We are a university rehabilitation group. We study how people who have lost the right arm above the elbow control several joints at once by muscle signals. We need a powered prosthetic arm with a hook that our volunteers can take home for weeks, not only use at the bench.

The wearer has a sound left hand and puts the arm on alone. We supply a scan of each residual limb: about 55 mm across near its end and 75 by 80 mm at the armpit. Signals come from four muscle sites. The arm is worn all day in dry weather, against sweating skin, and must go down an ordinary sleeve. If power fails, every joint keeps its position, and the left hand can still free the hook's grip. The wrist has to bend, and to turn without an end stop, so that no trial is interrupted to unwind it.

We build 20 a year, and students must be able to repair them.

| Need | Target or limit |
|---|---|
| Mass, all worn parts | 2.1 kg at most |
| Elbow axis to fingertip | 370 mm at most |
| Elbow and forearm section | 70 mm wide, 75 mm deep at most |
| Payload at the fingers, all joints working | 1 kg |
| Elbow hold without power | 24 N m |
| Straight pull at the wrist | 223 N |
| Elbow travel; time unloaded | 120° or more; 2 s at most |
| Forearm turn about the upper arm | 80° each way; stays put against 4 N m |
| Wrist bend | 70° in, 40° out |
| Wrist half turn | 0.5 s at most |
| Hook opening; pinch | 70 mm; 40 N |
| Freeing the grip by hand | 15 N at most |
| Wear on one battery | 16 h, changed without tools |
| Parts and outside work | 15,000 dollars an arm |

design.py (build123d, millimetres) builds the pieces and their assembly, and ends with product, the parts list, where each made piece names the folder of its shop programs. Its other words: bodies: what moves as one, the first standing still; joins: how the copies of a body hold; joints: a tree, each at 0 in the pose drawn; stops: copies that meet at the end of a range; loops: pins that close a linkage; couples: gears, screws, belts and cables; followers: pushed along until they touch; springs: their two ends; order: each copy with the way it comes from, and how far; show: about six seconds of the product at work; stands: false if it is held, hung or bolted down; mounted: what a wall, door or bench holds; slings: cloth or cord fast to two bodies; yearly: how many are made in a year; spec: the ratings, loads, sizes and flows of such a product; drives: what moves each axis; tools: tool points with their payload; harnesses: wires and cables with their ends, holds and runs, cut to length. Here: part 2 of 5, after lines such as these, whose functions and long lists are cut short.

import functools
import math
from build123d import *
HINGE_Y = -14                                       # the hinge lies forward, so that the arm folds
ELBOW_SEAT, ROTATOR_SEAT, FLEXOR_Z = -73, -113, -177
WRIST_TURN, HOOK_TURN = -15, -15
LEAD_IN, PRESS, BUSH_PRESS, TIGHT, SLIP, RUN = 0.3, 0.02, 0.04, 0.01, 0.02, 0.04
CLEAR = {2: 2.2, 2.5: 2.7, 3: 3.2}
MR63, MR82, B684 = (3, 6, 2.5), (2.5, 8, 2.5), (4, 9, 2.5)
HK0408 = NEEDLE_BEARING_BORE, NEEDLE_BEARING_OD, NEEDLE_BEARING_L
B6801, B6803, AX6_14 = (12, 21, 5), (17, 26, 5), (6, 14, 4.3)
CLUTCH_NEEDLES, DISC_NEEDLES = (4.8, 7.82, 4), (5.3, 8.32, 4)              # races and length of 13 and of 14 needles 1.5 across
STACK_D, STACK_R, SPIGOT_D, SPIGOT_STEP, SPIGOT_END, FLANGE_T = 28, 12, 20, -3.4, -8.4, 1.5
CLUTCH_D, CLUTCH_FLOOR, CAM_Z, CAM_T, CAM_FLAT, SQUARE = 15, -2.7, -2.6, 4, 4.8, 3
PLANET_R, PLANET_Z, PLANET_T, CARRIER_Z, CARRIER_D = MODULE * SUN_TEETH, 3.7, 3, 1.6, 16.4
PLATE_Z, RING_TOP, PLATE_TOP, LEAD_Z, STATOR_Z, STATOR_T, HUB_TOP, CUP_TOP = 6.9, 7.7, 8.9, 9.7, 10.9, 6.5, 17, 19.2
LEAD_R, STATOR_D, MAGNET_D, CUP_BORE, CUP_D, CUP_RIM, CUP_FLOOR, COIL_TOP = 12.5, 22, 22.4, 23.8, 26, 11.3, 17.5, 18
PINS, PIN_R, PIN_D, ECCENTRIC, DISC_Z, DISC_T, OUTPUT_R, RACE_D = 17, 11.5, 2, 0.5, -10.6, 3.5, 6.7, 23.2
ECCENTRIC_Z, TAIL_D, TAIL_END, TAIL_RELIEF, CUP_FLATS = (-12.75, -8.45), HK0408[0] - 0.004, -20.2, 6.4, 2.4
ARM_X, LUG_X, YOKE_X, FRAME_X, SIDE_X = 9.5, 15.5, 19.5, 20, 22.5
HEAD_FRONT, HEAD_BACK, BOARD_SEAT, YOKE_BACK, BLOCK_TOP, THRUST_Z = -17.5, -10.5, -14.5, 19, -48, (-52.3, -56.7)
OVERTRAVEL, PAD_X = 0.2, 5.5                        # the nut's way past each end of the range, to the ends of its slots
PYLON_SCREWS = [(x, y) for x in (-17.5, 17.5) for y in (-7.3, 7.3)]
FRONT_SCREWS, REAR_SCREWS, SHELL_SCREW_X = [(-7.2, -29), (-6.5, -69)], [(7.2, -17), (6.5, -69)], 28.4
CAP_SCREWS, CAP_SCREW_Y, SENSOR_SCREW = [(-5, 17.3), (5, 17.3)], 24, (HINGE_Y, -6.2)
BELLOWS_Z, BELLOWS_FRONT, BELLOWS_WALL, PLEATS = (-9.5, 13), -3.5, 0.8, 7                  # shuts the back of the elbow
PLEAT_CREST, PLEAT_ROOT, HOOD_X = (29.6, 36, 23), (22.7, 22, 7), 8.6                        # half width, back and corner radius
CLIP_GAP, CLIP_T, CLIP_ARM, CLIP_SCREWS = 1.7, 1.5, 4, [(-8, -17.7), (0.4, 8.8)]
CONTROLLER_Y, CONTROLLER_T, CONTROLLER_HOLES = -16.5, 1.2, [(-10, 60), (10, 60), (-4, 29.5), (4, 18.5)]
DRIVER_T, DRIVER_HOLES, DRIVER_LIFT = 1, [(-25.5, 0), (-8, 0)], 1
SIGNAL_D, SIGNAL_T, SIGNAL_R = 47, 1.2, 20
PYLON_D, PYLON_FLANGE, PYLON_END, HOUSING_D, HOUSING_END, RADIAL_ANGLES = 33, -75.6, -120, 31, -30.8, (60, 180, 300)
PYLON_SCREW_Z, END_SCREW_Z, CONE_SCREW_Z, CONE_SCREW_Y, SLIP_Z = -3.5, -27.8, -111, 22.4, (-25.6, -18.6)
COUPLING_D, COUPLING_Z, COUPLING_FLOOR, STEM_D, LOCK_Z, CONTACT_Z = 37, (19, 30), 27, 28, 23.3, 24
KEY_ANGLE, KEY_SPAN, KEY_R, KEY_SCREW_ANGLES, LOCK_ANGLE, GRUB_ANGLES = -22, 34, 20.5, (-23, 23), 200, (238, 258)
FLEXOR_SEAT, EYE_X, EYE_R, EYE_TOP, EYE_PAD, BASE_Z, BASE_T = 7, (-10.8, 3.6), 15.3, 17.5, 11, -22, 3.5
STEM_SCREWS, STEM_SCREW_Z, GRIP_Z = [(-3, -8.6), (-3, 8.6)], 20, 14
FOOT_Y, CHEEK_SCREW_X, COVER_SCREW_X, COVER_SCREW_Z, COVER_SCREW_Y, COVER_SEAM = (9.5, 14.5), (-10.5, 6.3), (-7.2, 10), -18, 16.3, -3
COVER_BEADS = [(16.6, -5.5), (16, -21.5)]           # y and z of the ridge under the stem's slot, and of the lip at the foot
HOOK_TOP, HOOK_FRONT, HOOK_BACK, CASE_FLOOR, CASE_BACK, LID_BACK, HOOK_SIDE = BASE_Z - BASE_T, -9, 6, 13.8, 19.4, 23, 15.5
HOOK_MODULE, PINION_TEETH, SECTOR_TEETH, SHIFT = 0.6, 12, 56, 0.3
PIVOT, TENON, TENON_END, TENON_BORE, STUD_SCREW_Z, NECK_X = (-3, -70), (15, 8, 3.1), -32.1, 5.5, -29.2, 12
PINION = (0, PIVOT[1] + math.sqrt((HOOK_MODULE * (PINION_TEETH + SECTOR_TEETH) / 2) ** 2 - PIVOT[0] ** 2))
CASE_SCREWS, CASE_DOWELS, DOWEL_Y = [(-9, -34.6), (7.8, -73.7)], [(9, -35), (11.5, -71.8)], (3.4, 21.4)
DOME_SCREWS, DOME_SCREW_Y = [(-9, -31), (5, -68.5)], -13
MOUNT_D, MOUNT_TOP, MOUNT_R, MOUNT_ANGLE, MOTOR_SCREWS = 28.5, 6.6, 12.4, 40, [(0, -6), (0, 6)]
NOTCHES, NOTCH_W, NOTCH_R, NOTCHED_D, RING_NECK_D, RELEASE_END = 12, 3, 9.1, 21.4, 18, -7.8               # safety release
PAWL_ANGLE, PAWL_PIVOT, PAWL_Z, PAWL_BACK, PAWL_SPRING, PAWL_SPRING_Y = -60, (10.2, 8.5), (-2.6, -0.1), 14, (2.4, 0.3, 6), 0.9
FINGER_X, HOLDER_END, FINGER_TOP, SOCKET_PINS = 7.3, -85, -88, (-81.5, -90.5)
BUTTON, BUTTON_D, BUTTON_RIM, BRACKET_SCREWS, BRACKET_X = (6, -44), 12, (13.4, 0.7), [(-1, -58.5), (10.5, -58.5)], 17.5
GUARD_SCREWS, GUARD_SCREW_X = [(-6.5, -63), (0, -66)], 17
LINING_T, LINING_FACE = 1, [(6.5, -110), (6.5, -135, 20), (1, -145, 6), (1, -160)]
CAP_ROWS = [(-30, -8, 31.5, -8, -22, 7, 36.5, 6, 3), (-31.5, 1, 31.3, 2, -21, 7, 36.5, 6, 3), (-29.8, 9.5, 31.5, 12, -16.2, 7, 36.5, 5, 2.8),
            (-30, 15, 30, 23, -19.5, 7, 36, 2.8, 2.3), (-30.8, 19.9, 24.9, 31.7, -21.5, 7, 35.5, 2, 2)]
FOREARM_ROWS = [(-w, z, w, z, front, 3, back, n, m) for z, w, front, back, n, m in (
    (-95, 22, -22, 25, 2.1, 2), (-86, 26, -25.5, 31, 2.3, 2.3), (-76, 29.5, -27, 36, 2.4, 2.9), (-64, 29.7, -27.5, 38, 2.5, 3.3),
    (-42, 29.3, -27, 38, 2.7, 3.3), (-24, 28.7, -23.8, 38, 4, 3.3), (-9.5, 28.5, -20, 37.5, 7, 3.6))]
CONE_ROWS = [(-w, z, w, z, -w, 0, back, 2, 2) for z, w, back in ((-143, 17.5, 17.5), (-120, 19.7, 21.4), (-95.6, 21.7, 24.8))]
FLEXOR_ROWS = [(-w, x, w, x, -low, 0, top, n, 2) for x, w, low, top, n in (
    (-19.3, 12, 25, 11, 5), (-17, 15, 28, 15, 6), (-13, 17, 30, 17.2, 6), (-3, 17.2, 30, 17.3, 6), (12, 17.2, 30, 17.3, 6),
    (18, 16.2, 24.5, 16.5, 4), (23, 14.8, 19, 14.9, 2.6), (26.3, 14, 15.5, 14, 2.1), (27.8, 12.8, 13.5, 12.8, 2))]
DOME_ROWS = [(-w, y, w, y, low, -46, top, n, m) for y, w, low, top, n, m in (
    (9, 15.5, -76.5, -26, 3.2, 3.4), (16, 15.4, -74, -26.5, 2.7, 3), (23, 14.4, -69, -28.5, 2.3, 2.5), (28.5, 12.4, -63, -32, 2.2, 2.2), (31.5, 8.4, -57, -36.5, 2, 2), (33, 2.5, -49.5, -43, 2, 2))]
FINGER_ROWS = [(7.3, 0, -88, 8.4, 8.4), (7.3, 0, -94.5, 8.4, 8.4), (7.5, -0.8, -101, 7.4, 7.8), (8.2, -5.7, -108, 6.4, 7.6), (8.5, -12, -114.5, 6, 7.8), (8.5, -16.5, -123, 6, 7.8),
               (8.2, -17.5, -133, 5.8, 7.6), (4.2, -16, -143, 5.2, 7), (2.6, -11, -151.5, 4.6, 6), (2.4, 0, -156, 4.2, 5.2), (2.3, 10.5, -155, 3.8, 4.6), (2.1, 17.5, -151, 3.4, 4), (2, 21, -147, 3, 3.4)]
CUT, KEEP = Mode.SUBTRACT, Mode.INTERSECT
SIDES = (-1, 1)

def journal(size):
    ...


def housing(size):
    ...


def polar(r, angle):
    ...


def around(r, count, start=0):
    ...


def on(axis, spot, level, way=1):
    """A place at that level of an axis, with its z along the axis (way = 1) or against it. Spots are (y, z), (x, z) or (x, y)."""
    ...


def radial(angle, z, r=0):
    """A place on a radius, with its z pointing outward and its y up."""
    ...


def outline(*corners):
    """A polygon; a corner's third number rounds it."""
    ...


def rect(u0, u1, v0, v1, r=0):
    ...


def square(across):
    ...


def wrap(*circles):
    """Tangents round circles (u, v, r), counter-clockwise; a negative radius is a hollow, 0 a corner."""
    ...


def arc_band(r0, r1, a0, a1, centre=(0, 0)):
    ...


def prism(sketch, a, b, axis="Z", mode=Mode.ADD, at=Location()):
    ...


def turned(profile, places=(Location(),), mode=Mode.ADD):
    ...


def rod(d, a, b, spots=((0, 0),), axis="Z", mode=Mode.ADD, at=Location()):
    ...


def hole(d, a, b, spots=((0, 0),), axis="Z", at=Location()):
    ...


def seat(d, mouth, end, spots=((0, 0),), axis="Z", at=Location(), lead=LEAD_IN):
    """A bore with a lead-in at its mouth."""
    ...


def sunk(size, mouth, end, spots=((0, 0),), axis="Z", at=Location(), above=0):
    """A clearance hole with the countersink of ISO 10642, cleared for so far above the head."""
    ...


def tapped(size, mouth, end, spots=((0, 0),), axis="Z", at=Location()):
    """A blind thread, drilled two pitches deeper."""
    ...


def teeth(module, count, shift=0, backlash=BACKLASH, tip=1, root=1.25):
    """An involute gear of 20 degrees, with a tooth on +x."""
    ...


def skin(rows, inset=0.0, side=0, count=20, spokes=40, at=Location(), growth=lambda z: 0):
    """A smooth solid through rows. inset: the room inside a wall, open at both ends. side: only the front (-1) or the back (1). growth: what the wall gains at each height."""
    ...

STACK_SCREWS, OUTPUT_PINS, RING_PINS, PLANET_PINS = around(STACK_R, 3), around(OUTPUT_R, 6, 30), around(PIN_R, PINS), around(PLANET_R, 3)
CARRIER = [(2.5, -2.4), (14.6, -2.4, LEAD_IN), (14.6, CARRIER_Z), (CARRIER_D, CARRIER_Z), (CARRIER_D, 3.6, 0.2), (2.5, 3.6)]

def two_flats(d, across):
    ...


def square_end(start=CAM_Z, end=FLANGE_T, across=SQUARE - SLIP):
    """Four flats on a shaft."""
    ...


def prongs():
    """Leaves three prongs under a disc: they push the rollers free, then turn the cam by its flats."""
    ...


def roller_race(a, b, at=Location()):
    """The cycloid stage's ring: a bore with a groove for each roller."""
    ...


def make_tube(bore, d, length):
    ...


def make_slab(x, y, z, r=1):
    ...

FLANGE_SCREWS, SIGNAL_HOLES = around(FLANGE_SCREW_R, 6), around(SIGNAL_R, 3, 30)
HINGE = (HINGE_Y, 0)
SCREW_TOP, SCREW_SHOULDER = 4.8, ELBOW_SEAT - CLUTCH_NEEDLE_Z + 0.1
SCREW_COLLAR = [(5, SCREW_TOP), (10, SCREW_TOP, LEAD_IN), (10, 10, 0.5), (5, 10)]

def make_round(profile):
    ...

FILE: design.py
def make_screw_collar():
    with BuildPart() as part:
        turned(SCREW_COLLAR)
        prism(rect(-4.5, 4.5, -6, 6), 0, 12, mode=KEEP)                   # spanner flats
    return part.part


def make_roller_screw():
    end = ELBOW_SEAT - FLANGE_T
    with BuildPart() as part:
        turned([(0, end - 1.9), (2.5 - RUN, end - 1.9, LEAD_IN), (2.5 - RUN, end), (CLUTCH_NEEDLES[0], end, LEAD_IN), (CLUTCH_NEEDLES[0], SCREW_SHOULDER), (6, SCREW_SHOULDER), (6, BLOCK_TOP),
                (8, BLOCK_TOP), (8, SCREW_TOP), (5, SCREW_TOP), (5, 9.5, LEAD_IN), (0, 9.5)])
        square_end(ELBOW_SEAT - CAM_Z + 0.4, end)
    return part.part


def make_roller_nut():
    return make_round([(8, -7), (18.4, -7), (18.4, -5), (16, -5), (16, 7, 0.6), (8, 7)])


def make_thrust_bearing():
    """The shaft's washer, and the housing's plate with the needles on z = 0. Holding 24 N m puts 2.4 kN on it at most."""
    bore, d, high = AX6_14
    return make_round([(bore, high), (d - 0.3, high), (d - 0.3, high - 2), (bore, high - 2)]), make_tube(bore + 0.2, d, high - 2)


def make_flexion_pad():
    return make_slab(2 * PAD_X, 8, 3, 1.6)


def make_extension_pad():
    with BuildPart() as part:
        prism(rect(-10, 10, -10, 10, 4), 0, 3)
        hole(14.6, 0, 3)
    return part.part


def make_angle_sensor():
    with BuildPart() as part:
        prism(rect(HINGE_Y - 3.4, HINGE_Y + 5, -8.9, 3.5, 1), SIDE_X, 25.3, "X")
        sunk(2, 25.3, SIDE_X, [SENSOR_SCREW], "X")
    return part.part


def make_cable_clip():
    with BuildPart() as part:
        prism(outline((-1.9, 0), (6.4, 0), (6.4, CLIP_T), (1.9, CLIP_T), (1.9, 2.7, 1.1), (-1.9, 2.7, 1.6)), -2.2, 2.2, "Y")
        prism(rect(-CLIP_GAP / 2, CLIP_GAP / 2, -2, CLIP_GAP, 0.8), -3, 3, "Y", CUT)
        hole(2.4, 0, CLIP_T, [(CLIP_ARM, 0)])
    return part.part


def pleat(size, grown=0):
    half, back, r = [v + grown for v in size]
    return outline((half + 0.5, BELLOWS_FRONT), (half, back, r), (-half, back, r), (-half - 0.5, BELLOWS_FRONT))


def bellows_face(inner):
    """All that lies within the bellows' outer or inner face."""
    low, high = BELLOWS_Z
    pitch, narrow, wide = (high - low) / PLEATS, 0.1, 0.1 + BELLOWS_WALL
    crest, root = (pleat(PLEAT_CREST, -BELLOWS_WALL), pleat(PLEAT_ROOT)) if inner else (pleat(PLEAT_CREST), pleat(PLEAT_ROOT, BELLOWS_WALL))
    at_crest, at_root = (narrow, wide) if inner else (wide, narrow)
    folds = [(crest, at_crest), (root, pitch / 2 - at_root), (root, pitch / 2 + at_root), (crest, pitch - at_crest)]
    sections = [(shape, low + pitch * k + up) for k in range(PLEATS) for shape, up in folds]
    sections = [(root, low), *sections[2:-2], (root, high)] if inner else [(crest, low), *sections, (crest, high)]
    with BuildPart(mode=Mode.PRIVATE) as part:
        loft([Plane.XY.offset(z) * shape for shape, z in sections], ruled=True)
    return part.part


def make_elbow_bellows():
    # It is bonded to cap and shell, whose hard edges stay 22.5 apart. Its leaves unfold to 185 at the back and 85 at the sides, where the folded elbow spans 125 and 60
    with BuildPart() as part:
        add(bellows_face(False))
        add(bellows_face(True), mode=CUT)
    return part.part


def make_elbow_cap():
    cheek, rim = BELLOWS_FRONT - 0.6, BELLOWS_Z[1]
    with BuildPart() as room:
        add(skin(CAP_ROWS, 1.4))
        prism(rect(-40, 40, BELLOWS_FRONT, 50) - pleat(PLEAT_ROOT, 1.5), rim - 1, rim + 1.4, mode=CUT)      # ledge for the bellows
        for side in SIDES:                                                # the cheeks are solid
            prism(rect(side * 26.3, side * 40, -30, 0), -10, rim + 1.4, mode=CUT)
        rod(6.4, YOKE_BACK, 45, CAP_SCREWS, "Y", CUT)
        rod(8.4, 26, 40, [HINGE], "X", CUT)
    with BuildPart() as part:
        add(skin(CAP_ROWS))
        add(room.part, mode=CUT)
        prism(rect(-25.5, 25.5, -20, 11.6, 2), -40, -5, "Y", CUT)           # the front opening
        prism(outline((-30, 4), (HINGE_Y - 5.5, -2), (HINGE_Y + 1, -8.9), (cheek, -8.9, 8.5), (cheek, rim), (40, rim), (40, -10), (-30, -10)), -40, 40, "X", CUT)
        hole(6.1, 26, 28, [HINGE], "X")                                   # the sensor's magnet, its north mark up the arm
        hole(2.4, YOKE_BACK, 45, CAP_SCREWS, "Y")
        hole(4.3, CAP_SCREW_Y, 45, CAP_SCREWS, "Y")
    return part.part


# ---------------------------------------------------------------- forearm
SHELL_WALL, BAY_X, BAY_Z, BAY_FLOOR = 1.5, 17.6, (-67.4, -12), 13.8        # battery bay
POLE_X, POLES, SWITCH_AT, BATTERY_Z = 17, [(18, -28), (18, -36)], (19.4, 17.2, -50), (-64.7, -14.7)
DETENT = [(32, -0.4), (20.5, -0.4), (19.8, 0.8), (19.3, 0.8), (16.5, -0.5), (16.5, -1.4), (20, -1.6), (32, -1.8)]   # two ramps of 60 degrees hold the 0.8 N pack with 14 N
BATTERY_KEY = (19, -24, -19, 22)                    # off-centre rib on the pack's cover: out to x, from z to z, down to y
HOOD = [(12.9, -13.5), (12.9, -10), (17, -10), (12, 3, 10), (12, 12, 7), (-4.8, 12), (-4.8, 10.6), (10.3, 10.6, 5.6), (10.3, -11)]      # keeps fingers and bellows off the roller screw
PYLON = [(28.2, ELBOW_SEAT, LEAD_IN), (46, ELBOW_SEAT), (46, PYLON_FLANGE), (PYLON_D, PYLON_FLANGE), (PYLON_D, PYLON_END, 0.5), (29, PYLON_END, LEAD_IN),
         (29, ROTATOR_SEAT + 0.2), (28.2, ROTATOR_SEAT + 0.2)]
ROTATOR_DRIVER = Plane((0, PYLON_D / 2 + DRIVER_LIFT, ROTATOR_SEAT + LEAD_Z), (0, 0, -1), (0, 1, 0)).location


def shell_screws(spots):
    for side in SIDES:
        sunk(2, side * SHELL_SCREW_X, side * SIDE_X, spots, "X", above=4)


def make_front_shell():
    with BuildPart() as room:
        add(skin(FOREARM_ROWS, SHELL_WALL))
        for side in SIDES:
            rod(7, side * SIDE_X, side * 40, FRONT_SCREWS, "X", CUT)
    with BuildPart() as part:
        add(skin(FOREARM_ROWS))
        add(room.part, mode=CUT)
        prism(rect(-40, 40, -0.1, 50), -100, 0, mode=CUT)
        shell_screws(FRONT_SCREWS)
        hole(1.6, -30, -15, [(-3, -17), (-3, -20.5)], "Y")                # windows over the status lamp
    return part.part


def battery_key(grown, mode):
    x, z0, z1, y = BATTERY_KEY
    prism(rect(-x - grown, -POLE_X, z0 - grown, z1 + grown), y - grown, 50, "Y", mode)


def make_rear_shell():
    with BuildPart() as room:
        add(skin(FOREARM_ROWS, SHELL_WALL))
        prism(rect(-BAY_X - 1.2, BAY_X + 1.2, BAY_Z[0] - 1.2, 0), BAY_FLOOR - 1.1, 50, "Y", CUT)
        prism(rect(-40, 40, BAY_FLOOR - 1.1, 50), BAY_Z[1] + 1, 0, mode=CUT)
        battery_key(1.5, CUT)
        prism(rect(BAY_X, 40, SWITCH_AT[1] + 3.3, SWITCH_AT[1] + 4.8), SWITCH_AT[2] - 7, SWITCH_AT[2] + 7, mode=CUT)
        for side in SIDES:
            rod(7, side * SIDE_X, side * 40, REAR_SCREWS, "X", CUT)
    with BuildPart() as part:
        add(skin(FOREARM_ROWS))
        add(room.part, mode=CUT)
        prism(rect(-40, 40, -50, 0.1), -100, 0, mode=CUT)
        prism(outline(*HOOD), -HOOD_X, HOOD_X, "X")
        prism(rect(-BAY_X, BAY_X, *BAY_Z, 1), BAY_FLOOR, 50, "Y", CUT)
        battery_key(0.3, CUT)
        prism(rect(-4.5, 4.5, 17, 20.4), BAY_Z[0] - 1.3, BAY_Z[1] + 1.3, mode=CUT)      # notches for the battery's detents
        for y, z in POLES:
            prism(rect(y - 3.1, y + 3.1, z - 2.1, z + 2.1), BAY_X - 1, BAY_X + 2, "X", CUT)
        prism(rect(BAY_FLOOR, SWITCH_AT[1] + 3.3, SWITCH_AT[2] - 6.5, SWITCH_AT[2] + 6.5), BAY_X - 1, BAY_X + 2, "X", CUT)
        prism(rect(SWITCH_AT[1] - 2.2, SWITCH_AT[1] + 2.2, SWITCH_AT[2] - 4.2, SWITCH_AT[2] + 4.2, 0.5), 24, 40, "X", CUT)
        shell_screws(REAR_SCREWS)
    return part.part


def make_battery_cover():
    with BuildPart() as part:
        prism(rect(-BAY_X + 0.3, BAY_X - 0.3, BAY_Z[0] + 0.3, BAY_Z[1] - 0.3, 1), 31.5, 50, "Y")
        battery_key(0, Mode.ADD)
        add(skin(FOREARM_ROWS), mode=KEEP)
        prism(rect(-17, 17, BAY_FLOOR, 33.8, 3), *BATTERY_Z, mode=CUT)
        for side, wall in zip(SIDES, BAY_Z):
            prism(outline(*[(y, wall + side * out) for y, out in DETENT]), -4, 4, "X")
            prism(rect(-7, 7, wall - side * 3, wall - side * 5.4, 0.8), 35, 50, "Y", CUT)       # nail grip
    return part.part


def make_battery():
    with BuildPart() as part:
        prism(rect(-17, 17, BAY_FLOOR, 33.8, 3), *BATTERY_Z)
    return part.part


def make_power_switch():
    """Body and slider; z is the way the slider stands out."""
    with BuildPart() as case:
        prism(rect(-3.3, 3.3, -6.4, 6.4), 0, 6.2)
        prism(rect(-1.6, 1.6, -3.5, 3.5), 3, 6.2, mode=CUT)
    return case.part, make_slab(3.1, 3.5, 7, 0.4)


def make_wrist_cone():
    with BuildPart() as room:
        add(skin(CONE_ROWS, 1.3))
        rod(7, PYLON_D / 2, 30, [(0, CONE_SCREW_Z)], "Y", CUT)
        for angle in (210, 270, 330):                                     # ribs that centre it on the pylon
            prism(outline((PYLON_D / 2 + 0.05, -119), (30, -119), (30, -98), (19, -98), (PYLON_D / 2 + 0.05, -103)), -0.7, 0.7, "Y", CUT, Rot(0, 0, angle))
    with BuildPart() as part:
        add(skin(CONE_ROWS))
        add(room.part, mode=CUT)
        sunk(2, CONE_SCREW_Y, 15, [(0, CONE_SCREW_Z)], "Y", above=3)
    return part.part


def make_pylon():
    with BuildPart() as part:
        turned(PYLON)
        prism(wrap((*PYLON_SCREWS[2], 3), (*PYLON_SCREWS[3], 3), (0, 0, PYLON_D / 2 + 0.3), (*PYLON_SCREWS[1], 3), (*PYLON_SCREWS[0], 3), (0, 0, PYLON_D / 2 + 0.3)), PYLON_END, 0, mode=KEEP)
        hole(CLEAR[2.5], PYLON_FLANGE, ELBOW_SEAT, PYLON_SCREWS)
        prism(rect(-6.5, 6.5, -107, -79, 4), -30, 30, "X", CUT)           # windows for cooling and the motor leads
        prism(rect(-20, 20, -88, -70), -30, -15.4, "Y", CUT)              # flat under the controller
        for side, z in ((-1, ELBOW_SEAT - LEAD_Z), (1, ROTATOR_SEAT + LEAD_Z)):
            prism(rect(-5.2, 5.2, z - 2.2, z + 2.2, 2.1), 0, side * 30, "Y", CUT)       # room under the boards' solder joints
        hole(2, 0, 30, [(0, ROTATOR_SEAT + LEAD_Z - x) for x, y in DRIVER_HOLES] + [(0, CONE_SCREW_Z)], "Y")
        for angle in RADIAL_ANGLES:
            sunk(2, PYLON_D / 2, 12, at=radial(angle, ROTATOR_SEAT + PYLON_SCREW_Z))
    return part.part


def board(shape, thickness, holes):
    with BuildPart() as part:
        prism(shape, 0, thickness)
        hole(CLEAR[2], 0, thickness, holes)
    return part.part


CONTROLLER_EDGE = [(-9, -1.8), (9, -1.8), (15, 7), (15, 54), (13.4, 56), (13.4, 63.4), (-13.4, 63.4), (-13.4, 56), (-15, 54), (-15, 7)]
DRIVER_EDGE = [(-34.3, -6.5), (-32.8, -8), (0.4, -8), (1.4, -7), (1.4, 7), (0.4, 8), (-32.8, 8), (-34.3, 6.5)]


def make_controller_board():
    return board(outline(*CONTROLLER_EDGE), CONTROLLER_T, CONTROLLER_HOLES)


def make_driver_board():
    return board(outline(*DRIVER_EDGE), DRIVER_T, DRIVER_HOLES)


def make_signal_board():
    with BuildSketch() as disc:
        Circle(SIGNAL_D / 2)
    return board(disc.sketch, SIGNAL_T, SIGNAL_HOLES)


# ---------------------------------------------------------------- wrist rotator, in its drive's coordinates
# When the elbow holds 24 N m, 76 N at the hook put 0.88 kN on the rotator's 6803, 0.96 kN on its 6801, and 1.13 kN on each of the flexor's two 6803.
# At rest a 6803 bears 1.46 kN, and a 6801 1.04 kN.
RACE_Z, END_BEARING_Z, SHAFT_TOP, SHAFT_END, SHAFT_FLATS, SLIP_HOLE_Z = (-12.8, -8), -32.7, -12.8, -40, 10.4, -23.5
MAIN_BEARING_Z, TAIL_Z, SHOULDER_D = SHAFT_TOP - B6803[2], SHAFT_TOP - HK0408[2], 19.4
SLIP_RING_D, RELIEF_D = 27, 27.1                                          # the main bearing drops freely to its seat
HOUSING = [(SPIGOT_D + SLIP, 0, LEAD_IN), (29 - RUN, 0, LEAD_IN), (29 - RUN, PYLON_END - ROTATOR_SEAT), (HOUSING_D, PYLON_END - ROTATOR_SEAT), (HOUSING_D, HOUSING_END, 0.2),
           (RELIEF_D, HOUSING_END, LEAD_IN), (RELIEF_D, MAIN_BEARING_Z - 0.8), (housing(B6803), MAIN_BEARING_Z), (housing(B6803), RACE_Z[0]), (SPIGOT_D + SLIP, RACE_Z[0])]
OUTPUT_SHAFT = [(HK0408[1] - PRESS, SHAFT_TOP, 0.2), (B6803[0] - SLIP, SHAFT_TOP, LEAD_IN), (B6803[0] - SLIP, MAIN_BEARING_Z), (SHOULDER_D, MAIN_BEARING_Z), (SHOULDER_D, SLIP_Z[1]), (14 - RUN, SLIP_Z[1]),
                (14 - RUN, END_BEARING_Z + B6801[2], LEAD_IN), (journal(B6801), END_BEARING_Z + B6801[2]), (journal(B6801), -36, LEAD_IN), (8.8, -36), (8.8, -37.1), (10, -37.1), (10, SHAFT_END, 0.5),
                (6, SHAFT_END, LEAD_IN), (6, TAIL_Z - 0.8), (0, TAIL_Z - 0.8), (0, TAIL_Z - 0.2), (TAIL_RELIEF, TAIL_Z - 0.2), (TAIL_RELIEF, TAIL_Z), (HK0408[1] - PRESS, TAIL_Z)]
END_CAP = [(18.5, -33.7), (32, -33.7, LEAD_IN), (32, HOUSING_END), (RELIEF_D - RUN, HOUSING_END), (RELIEF_D - RUN, SLIP_Z[0], LEAD_IN), (housing(B6801), SLIP_Z[0], 0.5), (housing(B6801), END_BEARING_Z), (18.5, END_BEARING_Z)]
SLIP_ANGLE, SLIP_LEAD_Z, SLIP_HOLE_D = 130, -21.3, 3.5


def make_rotator_housing():
    with BuildPart() as part:
        turned(HOUSING)
        roller_race(*RACE_Z)
        tapped(2, 0, -4, STACK_SCREWS)
        hole(6, 10, 20, at=radial(SLIP_ANGLE, SLIP_LEAD_Z))                       # way for the slip ring's leads, and the groove in which they slide up to it
        prism(rect(10, 14.5, -2.8, 2.8, 1.6), HOUSING_END, SLIP_LEAD_Z + 3.1, mode=CUT, at=Rot(0, 0, SLIP_ANGLE))
        for angle in RADIAL_ANGLES:
            hole(2, 9, 20, at=radial(angle, PYLON_SCREW_Z))
            sunk(2, HOUSING_D / 2, 12, at=radial(angle, END_SCREW_Z))
    return part.part


def make_rotator_shaft():
    with BuildPart() as part:
        turned(OUTPUT_SHAFT)
        hole(PIN_D, SHAFT_TOP, SHAFT_TOP - 3.6, OUTPUT_PINS)
        hole(SLIP_HOLE_D, 0, 10, [(0, SLIP_HOLE_Z)], "X")
        prism(rect(6.05, 8, -5, 5), END_BEARING_Z + B6801[2], SLIP_HOLE_Z, mode=CUT)    # the rotor's leads slide along this flat
        for side in SIDES:
            prism(rect(side * (SHAFT_FLATS - SLIP) / 2, side * 8, -8, 8), -36.5, -33, mode=CUT)
    return part.part


def make_rotator_cap():
    with BuildPart() as part:
        turned(END_CAP)
        for angle in RADIAL_ANGLES:
            hole(2, 9, 14, at=radial(angle, END_SCREW_Z))
    return part.part


def make_slip_ring():
    """Rotor and stator."""
    low, high = SLIP_Z
    return make_round([(14, low + 0.2), (19, low + 0.2), (19, high), (14, high)]), make_round([(19.1, low), (SLIP_RING_D, low), (SLIP_RING_D, high - 0.4), (19.1, high - 0.4)])


# ---------------------------------------------------------------- coupling and flexor
FLEXOR_DRIVE = Plane((FLEXOR_SEAT, 0, 0), (0, -1, 0), (1, 0, 0)).location
FLEXOR_DRIVER = Pos(FLEXOR_SEAT + LEAD_Z, 0, BASE_Z + DRIVER_LIFT)
HUB_Z, HUB_CHEEK_X = ROTATOR_SEAT + END_BEARING_Z - FLEXOR_Z, (FLEXOR_SEAT + TAIL_Z, EYE_X[0] - 0.6)
COUPLING = [(STEM_D, COUPLING_Z[0], 0.5), (COUPLING_D, COUPLING_Z[0], 0.8), (COUPLING_D, COUPLING_Z[1], 0.8), (14.6, COUPLING_Z[1]), (14.6, HUB_Z), (12.1, HUB_Z), (12.1, HUB_Z - 0.5),
            (10.3, HUB_Z - 0.5), (10.3, COUPLING_FLOOR), (STEM_D, COUPLING_FLOOR)]
STEM = [(4.5, 11), (26, 11), (31, 17), (31, COUPLING_Z[0]), (STEM_D - RUN, COUPLING_Z[0]), (STEM_D - RUN, COUPLING_FLOOR - 0.2, 0.5), (16, COUPLING_FLOOR - 0.2), (16, 23.6), (6, 23.6, LEAD_IN), (6, 21), (4.5, 21)]
CHEEK_SCREWS = [[(x, side * sum(FOOT_Y) / 2) for side in SIDES] for x in CHEEK_SCREW_X]


def hub_hole():
    return two_flats(journal(B6801) + 2 * SLIP, SHAFT_FLATS + SLIP)


def make_coupling_ring():
    with BuildPart() as part:
        turned(COUPLING)
        prism(hub_hole(), COUPLING_FLOOR, HUB_Z, mode=CUT)
        hole(4.1, 12, 20, at=radial(KEY_ANGLE, LOCK_Z))
        hole(CLEAR[2.5], 12, 20, at=radial(LOCK_ANGLE, LOCK_Z))
        for angle in KEY_SCREW_ANGLES:
            hole(2, 12, 20, at=radial(KEY_ANGLE + angle, LOCK_Z))
        for angle in GRUB_ANGLES:
            hole(3, 12, 20, at=radial(angle, LOCK_Z + 1))
    return part.part


def make_coupling_key():
    with BuildPart() as part:
        prism(arc_band(COUPLING_D / 2, KEY_R, 90 - KEY_SPAN, 90 + KEY_SPAN), -3.7, 3.7)
        hole(4 - PRESS, 15, 25, at=radial(90, 0))
        for angle in KEY_SCREW_ANGLES:
            sunk(2, KEY_R - 0.1, 15, at=radial(90 + angle, 0), above=1)
    return part.part

def make_wrist_stem():
    with BuildPart() as part:
        turned(STEM)
        prism(rect(-20, 20, -EYE_PAD - SLIP, EYE_PAD + SLIP), 0, EYE_TOP, mode=CUT)     # saddle for the eye
        prism(rect(-20, EYE_X[0], -20, 20), 0, 18, mode=CUT)
        prism(rect(9, 20, -20, 20), 0, 18, mode=CUT)
        prism(rect(EYE_X[1], 20, 0, 20), 0, 13.4, mode=CUT)               # clears the drive cheek in full flexion
        prism(rect(-8, 2, -2, 2, 1.9), 0, 19, mode=CUT)                   # cable way
        hole(CLEAR[2.5], 0, 30, STEM_SCREWS)
        hole(4.8, STEM_SCREW_Z, 30, STEM_SCREWS)
        hole(4.1, 10.1, 20, at=radial(KEY_ANGLE, LOCK_Z))
        tapped(2.5, 20, 9.8, at=radial(LOCK_ANGLE, LOCK_Z))
    return part.part


def make_flexor_eye():
    with BuildPart() as part:
        rod(2 * EYE_R, *EYE_X, axis="X")
        prism(rect(-EYE_PAD, EYE_PAD, 0, EYE_TOP, 0.5), *EYE_X, "X")
        seat(housing(B6803), EYE_X[1], EYE_X[1] - B6803[2], axis="X")
        seat(housing(B6803), EYE_X[0], EYE_X[0] + B6803[2], axis="X")
        roller_race(RACE_Z[0] - 1, RACE_Z[1], FLEXOR_DRIVE)
        tapped(2.5, EYE_TOP, EYE_TOP - 4.2, STEM_SCREWS)
        prism(rect(-14, 2.2, -2.2, 2.2, 2.1), 14.6, 20, mode=CUT)         # cable way
        prism(rect(-14, -3, -2.2, 2.2, 2.1), GRIP_Z, 20, mode=CUT)
    return part.part


def make_cable_grip():
    with BuildPart() as part:                                             # holds the flexor's wires in the eye's cable way
        prism(rect(-2.2, 2.2, 0, EYE_TOP - GRIP_Z), 0, 3)
        prism(rect(-CLIP_GAP / 2, CLIP_GAP / 2, -2, CLIP_GAP, 0.8), 0, 3, mode=CUT)
    return part.part


def cheek_feet(a, b, k):
    for side in SIDES:
        prism(rect(side * FOOT_Y[0], side * FOOT_Y[1], BASE_Z, -14), a, b, "X")
    tapped(2.5, BASE_Z, BASE_Z + 5.4, CHEEK_SCREWS[k])
    hole(2, -20, 20, [(COVER_SCREW_X[k], COVER_SCREW_Z)], "Y")


def make_hub_cheek():
    with BuildPart() as part:
        prism(wrap((FOOT_Y[1], BASE_Z, 0), (FOOT_Y[1], -11, 0), (0, 0, 10), (-FOOT_Y[1], -11, 0), (-FOOT_Y[1], BASE_Z, 0)), *HUB_CHEEK_X, "X")
        prism(outline((-FOOT_Y[0], -30), (FOOT_Y[0], -30), (FOOT_Y[0], -13.5, 2.2), (4, -10, 2.2), (-4, -10, 2.2), (-FOOT_Y[0], -13.5, 2.2)), -20, 0, "X", CUT)
        turned([(0, TAIL_Z), (SHOULDER_D, TAIL_Z), (SHOULDER_D, MAIN_BEARING_Z), (journal(B6803), MAIN_BEARING_Z), (journal(B6803), SHAFT_TOP, LEAD_IN), (0, SHAFT_TOP)], [FLEXOR_DRIVE])
        seat(HK0408[1] - PRESS, SHAFT_TOP, TAIL_Z, at=FLEXOR_DRIVE)
        hole(PIN_D, SHAFT_TOP, SHAFT_TOP - 3.3, OUTPUT_PINS, at=FLEXOR_DRIVE)
        cheek_feet(HUB_CHEEK_X[0], -5.2, 0)
    return part.part


def make_drive_cheek():
    with BuildPart() as part:
        prism(wrap((FOOT_Y[1], BASE_Z, 0), (0, 0, FOOT_Y[1]), (-FOOT_Y[1], BASE_Z, 0)), 4, FLEXOR_SEAT, "X")
        prism(outline((-13, 2.4), (-16.9, -1.6, 0.3), (-13, -9)), 4, FLEXOR_SEAT, "X")   # shoulder that meets the stem 1 degree past full extension
        prism(rect(-FOOT_Y[0], FOOT_Y[0], -30, -14.5, 2.2), 0, 14, "X", CUT)
        seat(SPIGOT_D + SLIP, FLEXOR_SEAT, 3, axis="X")
        hole(2, -3, 0, STACK_SCREWS, at=FLEXOR_DRIVE)
        cheek_feet(4, 12, 1)
    return part.part


def tenon(play=0):
    x, y = (TENON[0] - play) / 2, (TENON[1] - play) / 2
    return rect(-x, x, -y, y, TENON[2])


def make_hook_adapter():
    with BuildPart() as part:
        prism(rect(-15, 12, -15.4, 15.4, 2.5), HOOK_TOP, BASE_Z)
        prism(tenon(SLIP), TENON_END, HOOK_TOP, at=Rot(0, 0, HOOK_TURN))  # its flanks take the rotator's torque
        hole(TENON_BORE, TENON_END, BASE_Z)                               # passes the hook's plug
        prism(rect(-2.2, 2.2, -2.2, 14.2, 2.1), BASE_Z - 2.2, BASE_Z, mode=CUT)         # cable way
        sunk(2.5, HOOK_TOP, BASE_Z, CHEEK_SCREWS[0] + CHEEK_SCREWS[1])
        hole(2, HOOK_TOP, BASE_Z, [(FLEXOR_SEAT + LEAD_Z + x, y) for x, y in DRIVER_HOLES])
        hole(3, -NECK_X, NECK_X, at=radial(HOOK_TURN, STUD_SCREW_Z))
    return part.part


@functools.cache
def flexor_shell():
    across = Plane.YZ.location
    with BuildPart() as room:
        add(skin(FLEXOR_ROWS, 1.2, count=26, at=across))
        prism(rect(-18.2, 26.7, BASE_Z + 0.9, 30), -30, 30, "Y", KEEP)
        for side in SIDES:
            rod(6, side * FOOT_Y[1], side * 30, [(x, COVER_SCREW_Z) for x in COVER_SCREW_X], "Y", CUT)
    with BuildPart() as part:
        add(skin(FLEXOR_ROWS, count=26, at=across))
        for side in SIDES:
            turned([(0, -13), (2.4, -13, 0.8), (2.4, 13, 0.8), (0, 13)], [on("X", (side * y, z), 0) for y, z in COVER_BEADS])
        turned([(0, 27), (8, 27), (8, 28.7, 0.8), (0, 28.7)], [across])   # boss over the motor's shaft
        turned([(0, -0.8), (4, -0.8), (4, 0.9, 0.5), (0, 0.9)], [Pos(21.6, -3, -20.5) * Rot(0, 132, 0)])      # and the small one under it
        prism(rect(-30, 40, -30, 30), -40, BASE_Z + 0.1, mode=CUT)
        add(room.part, mode=CUT)
        prism(rect(HUB_CHEEK_X[0] - 0.2, 12.2, -FOOT_Y[1], FOOT_Y[1]), -40, -14, mode=CUT)
        prism(rect(-17.8, 0, -8.2, 8.2, 1.5), BASE_Z + 0.8, BASE_Z + 3, mode=CUT)       # room for the driver board
        prism(outline((-30, -3), (-16.5, -3), (-13, -9.7), (0, 0), (8, -13.6), (30, -13.6), (30, 30), (-30, 30)), EYE_X[0] - 0.5, 9.5, "X", CUT)     # the stem swings in this slot
    return part.part


def flexor_cover(side):
    with BuildPart() as part:
        add(flexor_shell())
        prism(rect(-30, 30, -30, 30), COVER_SEAM + side * 0.1, side * 40, "X", KEEP)
        for way in SIDES:
            sunk(2, way * COVER_SCREW_Y, way * FOOT_Y[1], [(COVER_SCREW_X[side > 0], COVER_SCREW_Z)], "Y", above=3)
    return part.part


def make_cable_cover():
    return flexor_cover(-1)


def make_motor_cover():
    with BuildPart() as part:
        add(flexor_cover(1))
        hole(CUP_D + 0.9, CUP_RIM, CUP_TOP - 0.9, at=FLEXOR_DRIVE)                # room for the rotor
        prism(rect(12.2, 16.8, -8, 8), BASE_Z - 0.5, BASE_Z + 0.5)
        prism(rect(12, 16, -7.2, 7.2), BASE_Z + 0.3, BASE_Z + 3, mode=CUT)       # tray for the parts under the driver board
    return part.part


# ---------------------------------------------------------------- hook
HOOK_DRIVE = on("Y", PINION, HOOK_BACK, -1)
MESH_ANGLE = math.degrees(math.atan2(PINION[1] - PIVOT[1], PINION[0] - PIVOT[0]))
PINION_D, GEAR_Y, LEVER_T, SHAFT_SQUARE = HOOK_MODULE * (PINION_TEETH + 2 + 2 * SHIFT), (14.1, 19.1), 8.4, 5
PINION_SEATS = [journal(MR82), journal(B684)]                              # ground; retaining compound keeps the inner rings from creeping
HOOK_PINION = [(0, -15.8), (PINION_SEATS[0], -15.8, LEAD_IN), (PINION_SEATS[0], -13.35), (3.8, -13.35), (3.8, HOOK_BACK - GEAR_Y[1]), (PINION_D, HOOK_BACK - GEAR_Y[1]), (PINION_D, HOOK_BACK - GEAR_Y[0]),
               (4.8, HOOK_BACK - GEAR_Y[0]), (4.8, -7.85), (PINION_SEATS[1], -7.85), (PINION_SEATS[1], 1.4, LEAD_IN), (0, 1.4)]
HOOK_DOG = [(2.9, -2.4), *CARRIER[1:4], (CARRIER_D, 4.6, 0.2), (2.9, 4.6)]
MOTOR_MOUNT = [(RING_NECK_D, 0, 0.2), (MOUNT_D, 0, 0.2), (MOUNT_D, MOUNT_TOP, LEAD_IN), (7, MOUNT_TOP, LEAD_IN), (7, 4.8), (RING_NECK_D, 4.8)]
MOUNT_SCREWS, PAWL = around(MOUNT_R, 3, MOUNT_ANGLE), HOOK_DRIVE * Rot(0, 0, PAWL_ANGLE)
# Safety release: only a pawl keeps the ring of the hook's clutch from turning. The brass button lifts it, with 11 N at full grip, and the finger opens without power.
RELEASE_RING = [(housing(B684), RELEASE_END, LEAD_IN), (SPIGOT_D - SLIP, RELEASE_END, LEAD_IN), (SPIGOT_D - SLIP, PAWL_Z[0]), (NOTCHED_D, PAWL_Z[0]), (NOTCHED_D, PAWL_Z[1]),
                (RING_NECK_D - RUN, PAWL_Z[1]), (RING_NECK_D - RUN, FLANGE_T, LEAD_IN), (CLUTCH_D, FLANGE_T, LEAD_IN), (CLUTCH_D, CLUTCH_FLOOR), (8, CLUTCH_FLOOR),
                (8, RELEASE_END + B684[2]), (housing(B684), RELEASE_END + B684[2])]
RELEASE_BUTTON = [(0, 0), (BUTTON_RIM[0], 0), BUTTON_RIM, (BUTTON_D, BUTTON_RIM[1]), (BUTTON_D, 3.4, 0.6), (5, 3.4), (5, 2.9), (0, 2.9)]
# Two lead-ins to ISO 3601-2, their edges rounded, lift the O-ring onto the square's corners and then onto the journal; the flats end in a neck that is smaller than the ring's bore.
SEAL_JOURNAL, SEAL_NECK_D, SEAL_NECK_W, SEAL_LEAD_ANGLE, LEVER_SQUARE = 6.5 - RUN, 5.7, 1, 20, (-4.3, LEVER_T / 2)
SEAL_RISE, SEAL_NECK_END = (SEAL_JOURNAL - SEAL_NECK_D) / 2, LEVER_SQUARE[1] + SEAL_NECK_W
SEAL_LEAD = SEAL_RISE / math.tan(math.radians(SEAL_LEAD_ANGLE))
FINGER_SHAFT = [(0, -8.8), (5 - RUN, -8.8, LEAD_IN), (5 - RUN, LEVER_SQUARE[0]), (SEAL_NECK_D, LEVER_SQUARE[0]), (SEAL_JOURNAL, LEVER_SQUARE[0] + SEAL_LEAD),
                (SEAL_JOURNAL, LEVER_SQUARE[1] - SEAL_RISE), (SEAL_NECK_D, LEVER_SQUARE[1]), (SEAL_NECK_D, SEAL_NECK_END), (SEAL_JOURNAL, SEAL_NECK_END + SEAL_LEAD),
                (SEAL_JOURNAL, GEAR_Y[1], LEAD_IN), (5 - RUN, GEAR_Y[1]), (5 - RUN, 21.6, LEAD_IN), (0, 21.6)]
FRONT_BUSH = [(5, -9, LEAD_IN), (7 + BUSH_PRESS, -9, LEAD_IN), (7 + BUSH_PRESS, -4.4, LEAD_IN), (5, -4.4, LEAD_IN)]
REAR_BUSH = [(6.5, 4.4, LEAD_IN), (11, 4.4, LEAD_IN), (11, HOOK_BACK), (8 + BUSH_PRESS, HOOK_BACK), (8 + BUSH_PRESS, 11, LEAD_IN), (6.5, 11)]
FINGER_SOCKET = [(8.5, -94, LEAD_IN), (10, -94), (11.5, -91), (11.5, -87.5), (10, HOLDER_END), (6 + PRESS, HOLDER_END), (6 + PRESS, -78, LEAD_IN), (0, -78), (0, FINGER_TOP), (8.5, FINGER_TOP)]


def finger_hole(side):
    seat(6, HOLDER_END, -77.3, [(side * FINGER_X, 0)])
    hole(1.5, -5, 7, [(side * FINGER_X, SOCKET_PINS[0])], "Y")


def make_hook_frame():
    with BuildPart() as part:
        prism(outline((-NECK_X, HOOK_TOP), (-NECK_X, -33.6, 3.2), (-HOOK_SIDE, -38, 6), (-HOOK_SIDE, -69, 5), (-10, -76.5, 4), (2.6, -76.5, 1.6), (2.6, HOLDER_END), (12, HOLDER_END), (12, -75, 4),
                      (HOOK_SIDE, -69.5, 4), (HOOK_SIDE, -38, 6), (NECK_X, -33.6, 3.2), (NECK_X, HOOK_TOP)), HOOK_FRONT, HOOK_BACK, "Y")
        prism(rect(-20, 20, -90, -76.5), HOOK_FRONT, -4.4, "Y", CUT)      # leaves the fixed finger's post
        hole(MOUNT_D + 0.3, HOOK_FRONT, HOOK_BACK, [PINION], "Y")
        prism(wrap((-22, -64.8, 0), (-22, -90, 0), (2.6, -90, 0), (*PIVOT, 5.6)), -4.4, HOOK_BACK, "Y", CUT)       # room for the lever
        seat(7, HOOK_FRONT, 0, [PIVOT], "Y")
        prism(tenon(), TENON_END - 0.2, HOOK_TOP, mode=CUT)
        hole(TENON_BORE, -38, HOOK_TOP)
        prism(rect(-2.8, 2.8, -40, -32.6, 2.1), HOOK_FRONT, -2, "Y", CUT)                # cable way
        hole(CLEAR[3], 0, NECK_X, [(0, STUD_SCREW_Z)], "X")               # two screws clamp the tenon
        sunk(3, -NECK_X, 0, [(0, STUD_SCREW_Z)], "X")
        seat(PIN_D + SLIP, HOOK_BACK, DOWEL_Y[0] - 0.8, CASE_DOWELS, "Y")
        tapped(2.5, HOOK_BACK, 0, CASE_SCREWS, "Y")
        tapped(2, HOOK_FRONT, -4.3, DOME_SCREWS, "Y")
        hole(2, 9, 16, BRACKET_SCREWS[:1], "X")
        for side, spot in zip(SIDES, GUARD_SCREWS):
            tapped(2, side * HOOK_SIDE, side * 11.3, [spot], "X")
        finger_hole(1)
    return part.part


def case_outline():
    return wrap((*CASE_SCREWS[0], 4.5), (-17, -63.2, 4.4), (*PIVOT, 7.4), (8, -72.4, 5), (HOOK_SIDE - 4, -69, 4), (*PINION, HOOK_SIDE), (*CASE_DOWELS[0], 3))


def make_gear_case():
    with BuildPart() as part:
        prism(case_outline(), HOOK_BACK, CASE_BACK, "Y")
        prism(Pos(PIVOT) * wrap((0, 0, 5.8), (*polar(15.6, 11), 2), (0, 0, 17.5), (*polar(15.6, 156), 2)), CASE_FLOOR, CASE_BACK, "Y", CUT)      # 6 degrees past shut
        hole(SPIGOT_D + SLIP, HOOK_BACK, CASE_BACK, [PINION], "Y")
        floor, spring_end, y = PAWL_Z[0] - 0.05, PAWL_BACK + PAWL_SPRING[2], PAWL_SPRING_Y
        hole(NOTCHED_D + 0.1, floor, 0, at=PAWL)
        for room in (outline((9, -1.9), (16, -1.9, 0.8), (15.6, 4, 2), (13, 11), (2.2, 19.5), (-0.6, 14.8, 1), (4.5, 7.8)),
                     rect(PAWL_BACK, spring_end, y - 1.4, y + 1.4), rect(spring_end - 1.7, spring_end, y - 2.1, y + 2.1, 0.8)):
            prism(room, floor, 0, mode=CUT, at=PAWL)                      # pawl and spring
        hole(PIN_D, -6.8, 0, [PAWL_PIVOT], at=PAWL)
        hole(PIN_D, HOOK_BACK, CASE_BACK, CASE_DOWELS, "Y")
        seat(8, HOOK_BACK, 12.4, [PIVOT], "Y")                            # bush and O-ring
        hole(6.8, HOOK_BACK, CASE_BACK, [PIVOT], "Y")
        tapped(2, 0, -6, MOUNT_SCREWS, at=HOOK_DRIVE)
        hole(CLEAR[2.5], HOOK_BACK, CASE_BACK, CASE_SCREWS, "Y")
        tapped(2, HOOK_SIDE, 11.7, BRACKET_SCREWS[1:], "X")
    return part.part


def make_gear_lid():
    with BuildPart() as part:
        prism(case_outline(), CASE_BACK, LID_BACK, "Y")
        seat(housing(MR82), CASE_BACK, CASE_BACK + MR82[2], [PINION], "Y")
        hole(TAIL_RELIEF, CASE_BACK, 22.2, [PINION], "Y")
        seat(5, CASE_BACK, 21.8, [PIVOT], "Y")
        sunk(2.5, LID_BACK, CASE_BACK, CASE_SCREWS, "Y")
        seat(PIN_D + SLIP, CASE_BACK, LID_BACK, CASE_DOWELS, "Y")
    return part.part


def make_release_ring(stock=0):
    with BuildPart() as part:
        turned([(d + 2 * stock * ((d == RING_NECK_D - RUN) - (d == CLUTCH_D)), *rest) for d, *rest in RELEASE_RING])
        for k in range(NOTCHES):
            prism(rect(NOTCH_R, 13, -NOTCH_W / 2, NOTCH_W / 2, 0.8), *PAWL_Z, mode=CUT, at=Rot(0, 0, 360 * k / NOTCHES))
    return part.part


def make_release_pawl():
    half, tip = NOTCH_W / 2 - 0.03, 1.3
    tail = (PAWL.inverse() * Pos(BRACKET_X - tip, *BUTTON)).position
    with BuildPart() as part:                                             # the tooth's load runs through the pivot
        prism(outline((9.6, -half, 0.3), (PAWL_BACK, -half, 0.8), (PAWL_BACK, 3, 3), (12.3, 9), (8.3, 7.5), (11.5, 3.4, 2), (11.5, half, 0.8), (9.6, half, 0.3)), *PAWL_Z)
        prism(wrap((*PAWL_PIVOT, 2.2), (tail.X, tail.Y, tip)), *PAWL_Z)
        hole(2.03, *PAWL_Z, [PAWL_PIVOT])
    return part.part


def make_pawl_spring():
    return make_tube(PAWL_SPRING[0] - 2 * PAWL_SPRING[1], PAWL_SPRING[0], PAWL_SPRING[2])


def make_release_button():
    return make_round(RELEASE_BUTTON)


def make_hook_pinion():
    a, b = HOOK_BACK - GEAR_Y[1], HOOK_BACK - GEAR_Y[0]
    with BuildPart() as part:
        turned(HOOK_PINION)
        hole(PINION_D + 1, a, b)
        prism(teeth(HOOK_MODULE, PINION_TEETH, SHIFT), a, b)
        square_end()
    return part.part


def sector_blank():
    return wrap((*polar(19, -12), 0), (*polar(28, 30), 0), (*polar(19, 71), 0), (0, 0, 5.3))


def make_sector_gear():
    with BuildPart() as part:
        prism(teeth(HOOK_MODULE, SECTOR_TEETH, -SHIFT), 0, GEAR_Y[1] - GEAR_Y[0])
        prism(sector_blank(), 0, 6, mode=KEEP)
        prism(square(SHAFT_SQUARE), 0, 6, mode=CUT)
    return part.part


# The sector stands so that a tooth meets the pinion's gap.
SECTOR_ANGLE = MESH_ANGLE + ((MESH_ANGLE + 180) % (360 / PINION_TEETH) - 180 / PINION_TEETH) * PINION_TEETH / SECTOR_TEETH
SECTOR = on("Y", PIVOT, 0, -1) * Rot(0, 0, SECTOR_ANGLE)


def make_hook_dog():
    with BuildPart() as part:
        turned(HOOK_DOG)
        prongs()
        prism(square(SQUARE), 0, 6, mode=CUT)
    return part.part


def make_motor_mount():
    with BuildPart() as part:
        turned(MOTOR_MOUNT)
        hole(CLEAR[2], 0, MOUNT_TOP, MOUNT_SCREWS)
        sunk(2, MOTOR_MOUNT[-1][1], MOUNT_TOP, MOTOR_SCREWS)
    return part.part


def make_hook_motor():
    """Case and output shaft."""
    with BuildPart() as case:
        turned([(4.1, 5), (7 - RUN, 5), (7 - RUN, MOUNT_TOP), (20, MOUNT_TOP), (20, MOUNT_TOP + 27, 1), (0, MOUNT_TOP + 27), (0, 10), (4.1, 10)])
        hole(2, MOUNT_TOP, MOUNT_TOP + 4, MOTOR_SCREWS)
    with BuildPart() as shaft:
        rod(4, 1.7, 10)
        square_end(1.7, 4.7)
    return case.part, shaft.part


def make_finger_shaft():
    with BuildPart() as part:
        turned(FINGER_SHAFT)
        square_end(*LEVER_SQUARE, SHAFT_SQUARE - SLIP)
        square_end(*GEAR_Y, SHAFT_SQUARE - SLIP)
    return part.part


def make_finger_lever():
    with BuildPart() as part:
        prism(wrap((-12, HOLDER_END, 0), (-2.6, HOLDER_END, 0), (0.6, -78.5, -3.2), (*PIVOT, 5.2), (-9, -78, 3)), -LEVER_T / 2, LEVER_T / 2, "Y")
        prism(square(SHAFT_SQUARE), -6, 6, mode=CUT, at=SECTOR)
        finger_hole(-1)
    return part.part


def make_front_bush():
    return make_round(FRONT_BUSH)


def make_rear_bush():
    return make_round(REAR_BUSH)


def make_shaft_seal():
    with BuildPart() as part:
        Torus(3.6, 0.5)
    return part.part


def make_finger_socket():
    with BuildPart() as part:
        turned(FINGER_SOCKET)
        hole(1.5, -7, 7, [(0, z) for z in SOCKET_PINS], "Y")
    return part.part


def finger_path(count=34):
    """The finger's middle line: point, tangent, thickness and width at even steps."""
    points = [Vector(r[:3]) for r in FINGER_ROWS[1:]]
    runs = [sum((b - a).length for a, b in zip(points[:k], points[1:])) for k in range(len(points))]
    line = Edge.make_spline(points, [Vector(0, 0, -1), Vector(0, 0.6, 0.8)], parameters=runs, scale=False)
    marks = [run / runs[-1] for run in runs]
    out = []
    for t in [k / (count - 1) for k in range(count)]:
        k = max(i for i in range(len(marks) - 1) if marks[i] <= t)
        f = (t - marks[k]) / (marks[k + 1] - marks[k])
        out.append((line @ t, line % t, *[a + (b - a) * f for a, b in zip(FINGER_ROWS[k + 1][3:], FINGER_ROWS[k + 2][3:])]))
    return out


def lining_side(lift=0):
    """All that lies inward of a finger's gripping face, or of a face lifted off it."""
    (x0, z0), (x1, z1, r1), (x2, z2, r2), (x3, z3) = LINING_FACE
    slide = lift * math.tan(math.atan2(x1 - x2, z1 - z2) / 2)
    return outline((-5, z0 + 8), (x0 - 3 - lift, z0 + 8), (x0 - lift, z0 + 1, 4), (x1 - lift, z1 + slide, r1 - lift), (x2 - lift, z2 + slide, r2 + lift), (x3 - lift, z3), (-5, z3))


def lining_edges():
    """The lining's two edges (y, z), from its top to the finger's tip."""
    path = [(p, Vector(0, -t.Z, t.Y).normalized() * (0.4 * wide)) for p, t, thick, wide in finger_path() if p.Z < LINING_FACE[0][1] - 2.5]
    return [[((p + across * side).Y, (p + across * side).Z) for p, across in path[:-1]] for side in SIDES]


@functools.cache
def make_fixed_finger():
    path = finger_path()
    tip, way, thick, wide = path[-1]
    path = [(Vector(FINGER_X, 0, z), Vector(0, 0, -1), *FINGER_ROWS[0][3:]) for z in (FINGER_TOP, -91.2)] + path
    path += [(tip + way * far, way, thick * f, wide * f) for far, f in ((0.9, 0.82), (1.5, 0.45))]
    with BuildPart() as part:
        for point, tangent, thick, wide in path:
            with BuildSketch(Plane(point, Vector(1, 0, 0) - tangent * tangent.X, tangent)):
                with BuildLine():
                    add(Edge.make_spline([Vector(c * thick, s * wide) for c, s in around(0.5, 16)], periodic=True, parameters=list(range(17))))
                make_face()
        loft()
        prism(lining_side(), -40, 40, "Y", CUT)
        hole(1.5, -7, 7, [(FINGER_X, SOCKET_PINS[1])], "Y")
    return part.part


@functools.cache
def make_fixed_lining():
    with BuildPart() as part:
        with BuildSketch(Plane.YZ):
            with BuildLine():
                a, b = [Spline(*edge) for edge in lining_edges()]
                Line(a @ 0, b @ 0)
                Line(a @ 1, b @ 1)
            make_face()
        extrude(amount=12, both=True)
        prism(lining_side(), -40, 40, "Y", KEEP)
        prism(lining_side(LINING_T), -40, 40, "Y", CUT)
    return part.part


def mirrored(piece, plane=Plane.YZ):
    with BuildPart() as part:
        mirror(piece, plane)
    return part.part


def make_moving_finger():
    return mirrored(make_fixed_finger())


def make_moving_lining():
    return mirrored(make_fixed_lining())


def make_hook_dome():
    forward = Plane.XZ.location
    with BuildPart() as room:
        add(skin(DOME_ROWS, 1.2, at=forward))
        prism(rect(-30, 30, -90, 0), -30.6, -40, "Y", CUT)
        rod(6, HOOK_FRONT + 1, -40, DOME_SCREWS, "Y", CUT)
    with BuildPart() as part:
        add(skin(DOME_ROWS, at=forward))
        add(room.part, mode=CUT)
        hole(2.4, HOOK_FRONT, -40, DOME_SCREWS, "Y")
        hole(4.1, DOME_SCREW_Y, -40, DOME_SCREWS, "Y")
    return part.part


def make_fixed_guard():
    with BuildPart() as part:
        prism(outline((HOOK_SIDE, -62), (18, -62), (20, -66, 3), (18.5, -84, 1), (12.3, -84), (12.3, -77), (HOOK_SIDE, -71)), -5, 13, "Y")
        fillet(part.faces().sort_by(Axis.Y)[0].edges().filter_by(lambda e: e.center().X > 18.6), 0.8)
        prism(rect(0, 16.3, -77.3, -50), HOOK_BACK - 0.2, 20, "Y", CUT)
        sunk(2, GUARD_SCREW_X, HOOK_SIDE, GUARD_SCREWS[1:], "X", above=4)
    return part.part


def make_moving_guard():
    with BuildPart() as part:
        prism(outline((-HOOK_SIDE, -59), (-18.3, -60, 1), (-17.5, -70, 8), (-16, -82.5, 1), (-5, -83.5, 1), (-5, -76.7), (-10.3, -76.7), (-HOOK_SIDE, -69.6)), -10, -6.3, "Y")
        prism(outline((-HOOK_SIDE, -59), (-18.3, -60, 1), (-17.8, -66), (-HOOK_SIDE, -66)), -6.3, -3.4, "Y")
        sunk(2, -GUARD_SCREW_X, -HOOK_SIDE, GUARD_SCREWS[:1], "X", above=4)
    return part.part
